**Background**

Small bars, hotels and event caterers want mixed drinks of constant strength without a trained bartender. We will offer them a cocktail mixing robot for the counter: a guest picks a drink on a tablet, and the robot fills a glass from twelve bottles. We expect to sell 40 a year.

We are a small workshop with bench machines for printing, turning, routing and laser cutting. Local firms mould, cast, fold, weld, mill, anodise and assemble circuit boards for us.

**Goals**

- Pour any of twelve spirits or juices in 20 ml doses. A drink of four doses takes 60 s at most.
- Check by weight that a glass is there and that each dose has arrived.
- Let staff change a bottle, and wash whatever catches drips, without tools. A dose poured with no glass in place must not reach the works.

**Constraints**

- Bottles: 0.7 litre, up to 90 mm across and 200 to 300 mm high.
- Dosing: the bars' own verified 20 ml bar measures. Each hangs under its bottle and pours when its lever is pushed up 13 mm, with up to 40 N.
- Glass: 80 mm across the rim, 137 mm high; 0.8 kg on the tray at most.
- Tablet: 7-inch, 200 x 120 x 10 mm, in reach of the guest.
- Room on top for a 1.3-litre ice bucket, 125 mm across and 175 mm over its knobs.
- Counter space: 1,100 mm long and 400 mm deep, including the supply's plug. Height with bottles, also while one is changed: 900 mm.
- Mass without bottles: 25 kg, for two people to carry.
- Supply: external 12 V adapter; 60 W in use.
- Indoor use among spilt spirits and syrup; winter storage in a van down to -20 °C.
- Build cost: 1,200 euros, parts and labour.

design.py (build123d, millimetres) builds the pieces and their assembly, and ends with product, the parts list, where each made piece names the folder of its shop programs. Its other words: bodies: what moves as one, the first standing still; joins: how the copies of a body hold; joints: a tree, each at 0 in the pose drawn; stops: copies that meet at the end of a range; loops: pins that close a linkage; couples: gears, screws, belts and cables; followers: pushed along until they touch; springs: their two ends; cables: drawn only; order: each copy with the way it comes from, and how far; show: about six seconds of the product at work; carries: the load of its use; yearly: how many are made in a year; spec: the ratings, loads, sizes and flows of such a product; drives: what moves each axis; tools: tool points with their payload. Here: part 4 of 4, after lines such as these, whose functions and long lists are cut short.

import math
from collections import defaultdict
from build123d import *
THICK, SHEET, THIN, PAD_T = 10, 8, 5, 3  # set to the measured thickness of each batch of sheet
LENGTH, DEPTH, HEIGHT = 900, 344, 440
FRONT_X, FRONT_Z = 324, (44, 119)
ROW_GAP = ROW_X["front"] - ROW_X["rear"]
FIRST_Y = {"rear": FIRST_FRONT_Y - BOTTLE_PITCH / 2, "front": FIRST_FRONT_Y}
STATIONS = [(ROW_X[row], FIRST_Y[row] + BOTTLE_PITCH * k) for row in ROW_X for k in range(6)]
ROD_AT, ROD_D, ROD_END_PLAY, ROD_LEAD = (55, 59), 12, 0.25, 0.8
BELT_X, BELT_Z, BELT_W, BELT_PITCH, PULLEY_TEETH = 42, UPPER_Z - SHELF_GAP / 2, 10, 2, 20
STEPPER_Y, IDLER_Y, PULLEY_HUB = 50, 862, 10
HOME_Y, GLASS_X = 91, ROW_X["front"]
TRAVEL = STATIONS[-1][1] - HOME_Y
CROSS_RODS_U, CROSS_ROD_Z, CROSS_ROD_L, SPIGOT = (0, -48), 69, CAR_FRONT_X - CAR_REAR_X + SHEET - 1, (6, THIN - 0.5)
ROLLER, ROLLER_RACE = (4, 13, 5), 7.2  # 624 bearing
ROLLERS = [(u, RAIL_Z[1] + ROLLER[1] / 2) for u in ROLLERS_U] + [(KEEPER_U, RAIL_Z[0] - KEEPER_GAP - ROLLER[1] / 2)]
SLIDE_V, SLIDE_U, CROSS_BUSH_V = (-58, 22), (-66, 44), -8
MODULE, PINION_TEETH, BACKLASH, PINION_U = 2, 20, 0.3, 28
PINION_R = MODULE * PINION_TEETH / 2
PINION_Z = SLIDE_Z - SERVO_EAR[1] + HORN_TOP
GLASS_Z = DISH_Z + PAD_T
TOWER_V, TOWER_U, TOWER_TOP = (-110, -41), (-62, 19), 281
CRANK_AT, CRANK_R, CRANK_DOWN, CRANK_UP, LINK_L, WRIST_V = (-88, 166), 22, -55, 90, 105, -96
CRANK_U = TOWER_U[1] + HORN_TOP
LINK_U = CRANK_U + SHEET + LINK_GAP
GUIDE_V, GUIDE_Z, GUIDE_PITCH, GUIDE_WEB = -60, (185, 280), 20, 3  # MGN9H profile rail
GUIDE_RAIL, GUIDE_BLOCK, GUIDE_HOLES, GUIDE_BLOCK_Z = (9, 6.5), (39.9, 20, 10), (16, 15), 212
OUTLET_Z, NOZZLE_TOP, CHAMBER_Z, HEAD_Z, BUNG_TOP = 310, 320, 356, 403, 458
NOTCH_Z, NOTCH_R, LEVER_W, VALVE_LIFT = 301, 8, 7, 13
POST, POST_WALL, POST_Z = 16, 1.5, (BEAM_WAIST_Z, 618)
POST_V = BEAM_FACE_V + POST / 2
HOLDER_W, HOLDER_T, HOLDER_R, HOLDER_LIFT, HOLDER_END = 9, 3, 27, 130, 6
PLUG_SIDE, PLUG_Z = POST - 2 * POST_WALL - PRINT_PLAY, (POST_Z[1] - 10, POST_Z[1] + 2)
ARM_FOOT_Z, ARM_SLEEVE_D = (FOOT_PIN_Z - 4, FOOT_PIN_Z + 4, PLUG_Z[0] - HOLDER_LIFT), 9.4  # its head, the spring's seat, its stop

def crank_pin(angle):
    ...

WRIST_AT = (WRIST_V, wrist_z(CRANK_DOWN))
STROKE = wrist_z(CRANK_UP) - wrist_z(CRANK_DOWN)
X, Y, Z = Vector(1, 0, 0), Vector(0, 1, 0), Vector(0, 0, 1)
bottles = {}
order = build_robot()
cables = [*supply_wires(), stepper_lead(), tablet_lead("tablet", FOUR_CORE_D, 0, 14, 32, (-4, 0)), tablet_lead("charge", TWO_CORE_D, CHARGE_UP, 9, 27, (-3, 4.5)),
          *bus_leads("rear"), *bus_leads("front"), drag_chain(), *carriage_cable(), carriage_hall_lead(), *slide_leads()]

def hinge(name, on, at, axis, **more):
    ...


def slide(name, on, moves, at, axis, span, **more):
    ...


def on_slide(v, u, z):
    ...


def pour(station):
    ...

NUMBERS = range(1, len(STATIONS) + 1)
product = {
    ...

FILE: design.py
    "joints": [
        slide("carriage", "frame", "carriage", (ROD_AT[0], HOME_Y, ROD_AT[1]), Y, [0, TRAVEL]),
        slide("row", "carriage", "slide", on_slide(CROSS_BUSH_V, 0, CROSS_ROD_Z), X, [-ROW_GAP, 0], after={"carriage": FIRST_Y["rear"] - HOME_Y}),
        hinge("crank", "slide", on_slide(CRANK_AT[0], CRANK_U, CRANK_AT[1]), -Y, range=[0, CRANK_UP - CRANK_DOWN]),  # under a bottle the controller stops it at that station's taught angle
        hinge("link", "crank", on_slide(crank_pin(CRANK_DOWN)[0], LINK_U + THIN / 2, crank_pin(CRANK_DOWN)[1]), -Y),
        slide("pusher", "slide", "pusher", on_slide(GUIDE_V, TOWER_U[1] + GUIDE_RAIL[1], GUIDE_BLOCK_Z), Z, [0, STROKE]),
        hinge("pulley", "frame", (BELT_X, STEPPER_Y, BELT_Z), Z),
        hinge("idler", "frame", (BELT_X, IDLER_Y, BELT_Z), Z),
        hinge("pinion", "slide", on_slide(0, PINION_U, PINION_Z), Z),
        *[hinge(f"roller {k}", "carriage", (FRONT_X - THICK + ROLLER[2] / 2, HOME_Y + u, z), X) for k, (u, z) in enumerate(ROLLERS, 1)],
        *[slide(f"valve {k}", "frame", f"valve {k}", (x, y, CHAMBER_Z), Z, [0, VALVE_LIFT]) for k, (x, y) in zip(NUMBERS, STATIONS)],
        *[slide(f"holder {k}", "frame", f"holder {k}", (x + POST_V, y, POST_Z[1]), Z, {"slide": [0, HOLDER_LIFT]}, type="turn-slide", after={f"holder {k}.slide": HOLDER_LIFT}) for k, (x, y) in zip(NUMBERS, STATIONS)],
    ],
    "stops": [{"joint": f"holder {k}.slide", "at": at, "between": pair} for k in NUMBERS for at, pair in ((0, [f"Bottle pad-{k}", bottles[k]]), (HOLDER_LIFT, [f"Arm foot-{k}", f"Guide plug-{k}"]))],
    "loops": [{"between": ["link", "pusher"], "at": on_slide(WRIST_V, LINK_U + THIN / 2, WRIST_AT[1]), "axis": [0, 1, 0]}],
    "couples": [
        {"follows": "pulley", "drive": "carriage", "ratio": 360 / (PULLEY_TEETH * BELT_PITCH), "between": ["Pulley-1", "Belt clamp-1"], "belt": "Belt-1"},  # the pulley drives, and the clamp rides on the belt's straight run
        {"follows": "idler", "drive": "pulley", "ratio": 1, "between": ["Idler wheel-1", "Pulley-1"], "belt": "Belt-1"},
        {"follows": "pinion", "drive": "row", "ratio": math.degrees(1 / PINION_R), "between": ["Pinion-1", "Rack-1"]},  # the pinion drives
        *[{"follows": f"roller {k}", "drive": "carriage", "between": [f"Roller outer ring-{k}", "Roller rail-1"], "friction": True} for k in (1, 2)],
    ],
    "followers": [{"joint": f"valve {k}", "between": [f"Measure lever-{k}", "Push pin-1"], "toward": -1} for k in NUMBERS],
    "springs": [{"copy": f"Holder spring-{k}", "from": ["frame", [x + POST_V, y, PLUG_Z[0]]], "to": [f"holder {k}", [x + POST_V, y, ARM_FOOT_Z[1]]]} for k, (x, y) in zip(NUMBERS, STATIONS)],
    "drives": [
        {"joint": "carriage", "by": ["Stepper stator-1", "Stepper shaft-1"], "rated": 26, "peak": 50, "speed": 250, "brake": False},  # at the driver's 1 A
        {"joint": "row", "by": ["Row servo-1", "Row servo horn-1"], "rated": 17, "peak": 50, "speed": 100, "brake": False},
        {"joint": "crank", "by": ["Pusher servo-1", "Pusher servo horn-1"], "rated": 1.05, "peak": 3.2, "speed": 300, "brake": False},  # a third of its stall torque is steady
    ],
    "tools": [{"on": "Dish floor-1", "at": on_slide(0, 0, GLASS_Z), "payload_kg": 0.8}],
    "carries": [{"on": ["Dish floor-1"], "newtons": 8}, {"on": [f"Measure head-{k}" for k in NUMBERS], "newtons": 130}, {"on": ["Deck-1"], "newtons": 20}],  # a full glass; what twelve full litre bottles weigh more than these; ice
    # Rails: 12 V 7 A from the outside adapter through socket, switch and the main board's reverse-polarity MOSFET. The switch cuts all drives.
    #   12 V, fuse 2.5 A: A4988 on the main board -> stepper (1 A a phase, stepper lead); flat cable to the carriage (1.5 A, with the serial line; plugs 3 A)
    #   5 V 3 A, fuse 2 A, LM2596 on the main board: its ATmega328P; a four-core lead to each row -> twelve bottle boards (0.1 A each, two-wire bus); charging lead -> tablet (1 A)
    #     The tablet is the USB host. Its USB lead brings data and ground only, so it can't feed the machine back
    #   7.4 V 5 A, XL4015 on the carriage board: row servo (2.5 A stalled) and pusher servo (4 A stalled), which never run together, a three-core lead each.
    #     A shunt reads the pusher's current: if a measure sticks, the controller lowers the crank at 1.6 A, which is 1.3 N m. The taught angle ends a normal stroke
    #   5 V 0.2 A, AMS1117 from the 7.4 V (0.5 W): the carriage's ATmega328P; both Hall sensors; HX711 -> load cell; tray lights (a lead each)
    # Plugs (JST): on each board, only leads with the same pin-out share a series and pin count
    #   Main board: supply VH 2, charging lead XH 2, stepper XH 4, carriage XA 4, USB PH 5, both rows PH 4
    #   Carriage board: flat cable XH 4, pusher servo VH 3, row servo XH 3, load cell PH 5, tray lights PH 4, both Hall sensors PH 3
    #   Bottle boards: bus in and out PH 4, pin for pin as on the main board
    #   The flat cable is wired pin for pin too: 1 data to the carriage, 2 data from it, 3 ground, 4 12 V
    "cables": cables,
    "order": order,
    "show": [*pour(8), *pour(4), *pour(12), {"move": {"carriage": 0, "row": 0}, "seconds": 1.6}],
    "spec": {
        "size": [DEPTH, LENGTH, None],
        "grams": 20000,
        "volts": 12,
        "watts": 60,
        "work": [{"drive": "crank", "by": "motor", "out": "pusher", "travel": 41, "newtons": 40, "rated": 1050}],
        "mates": [["Upper shelf-1", "NEMA 17"]],
    },
}
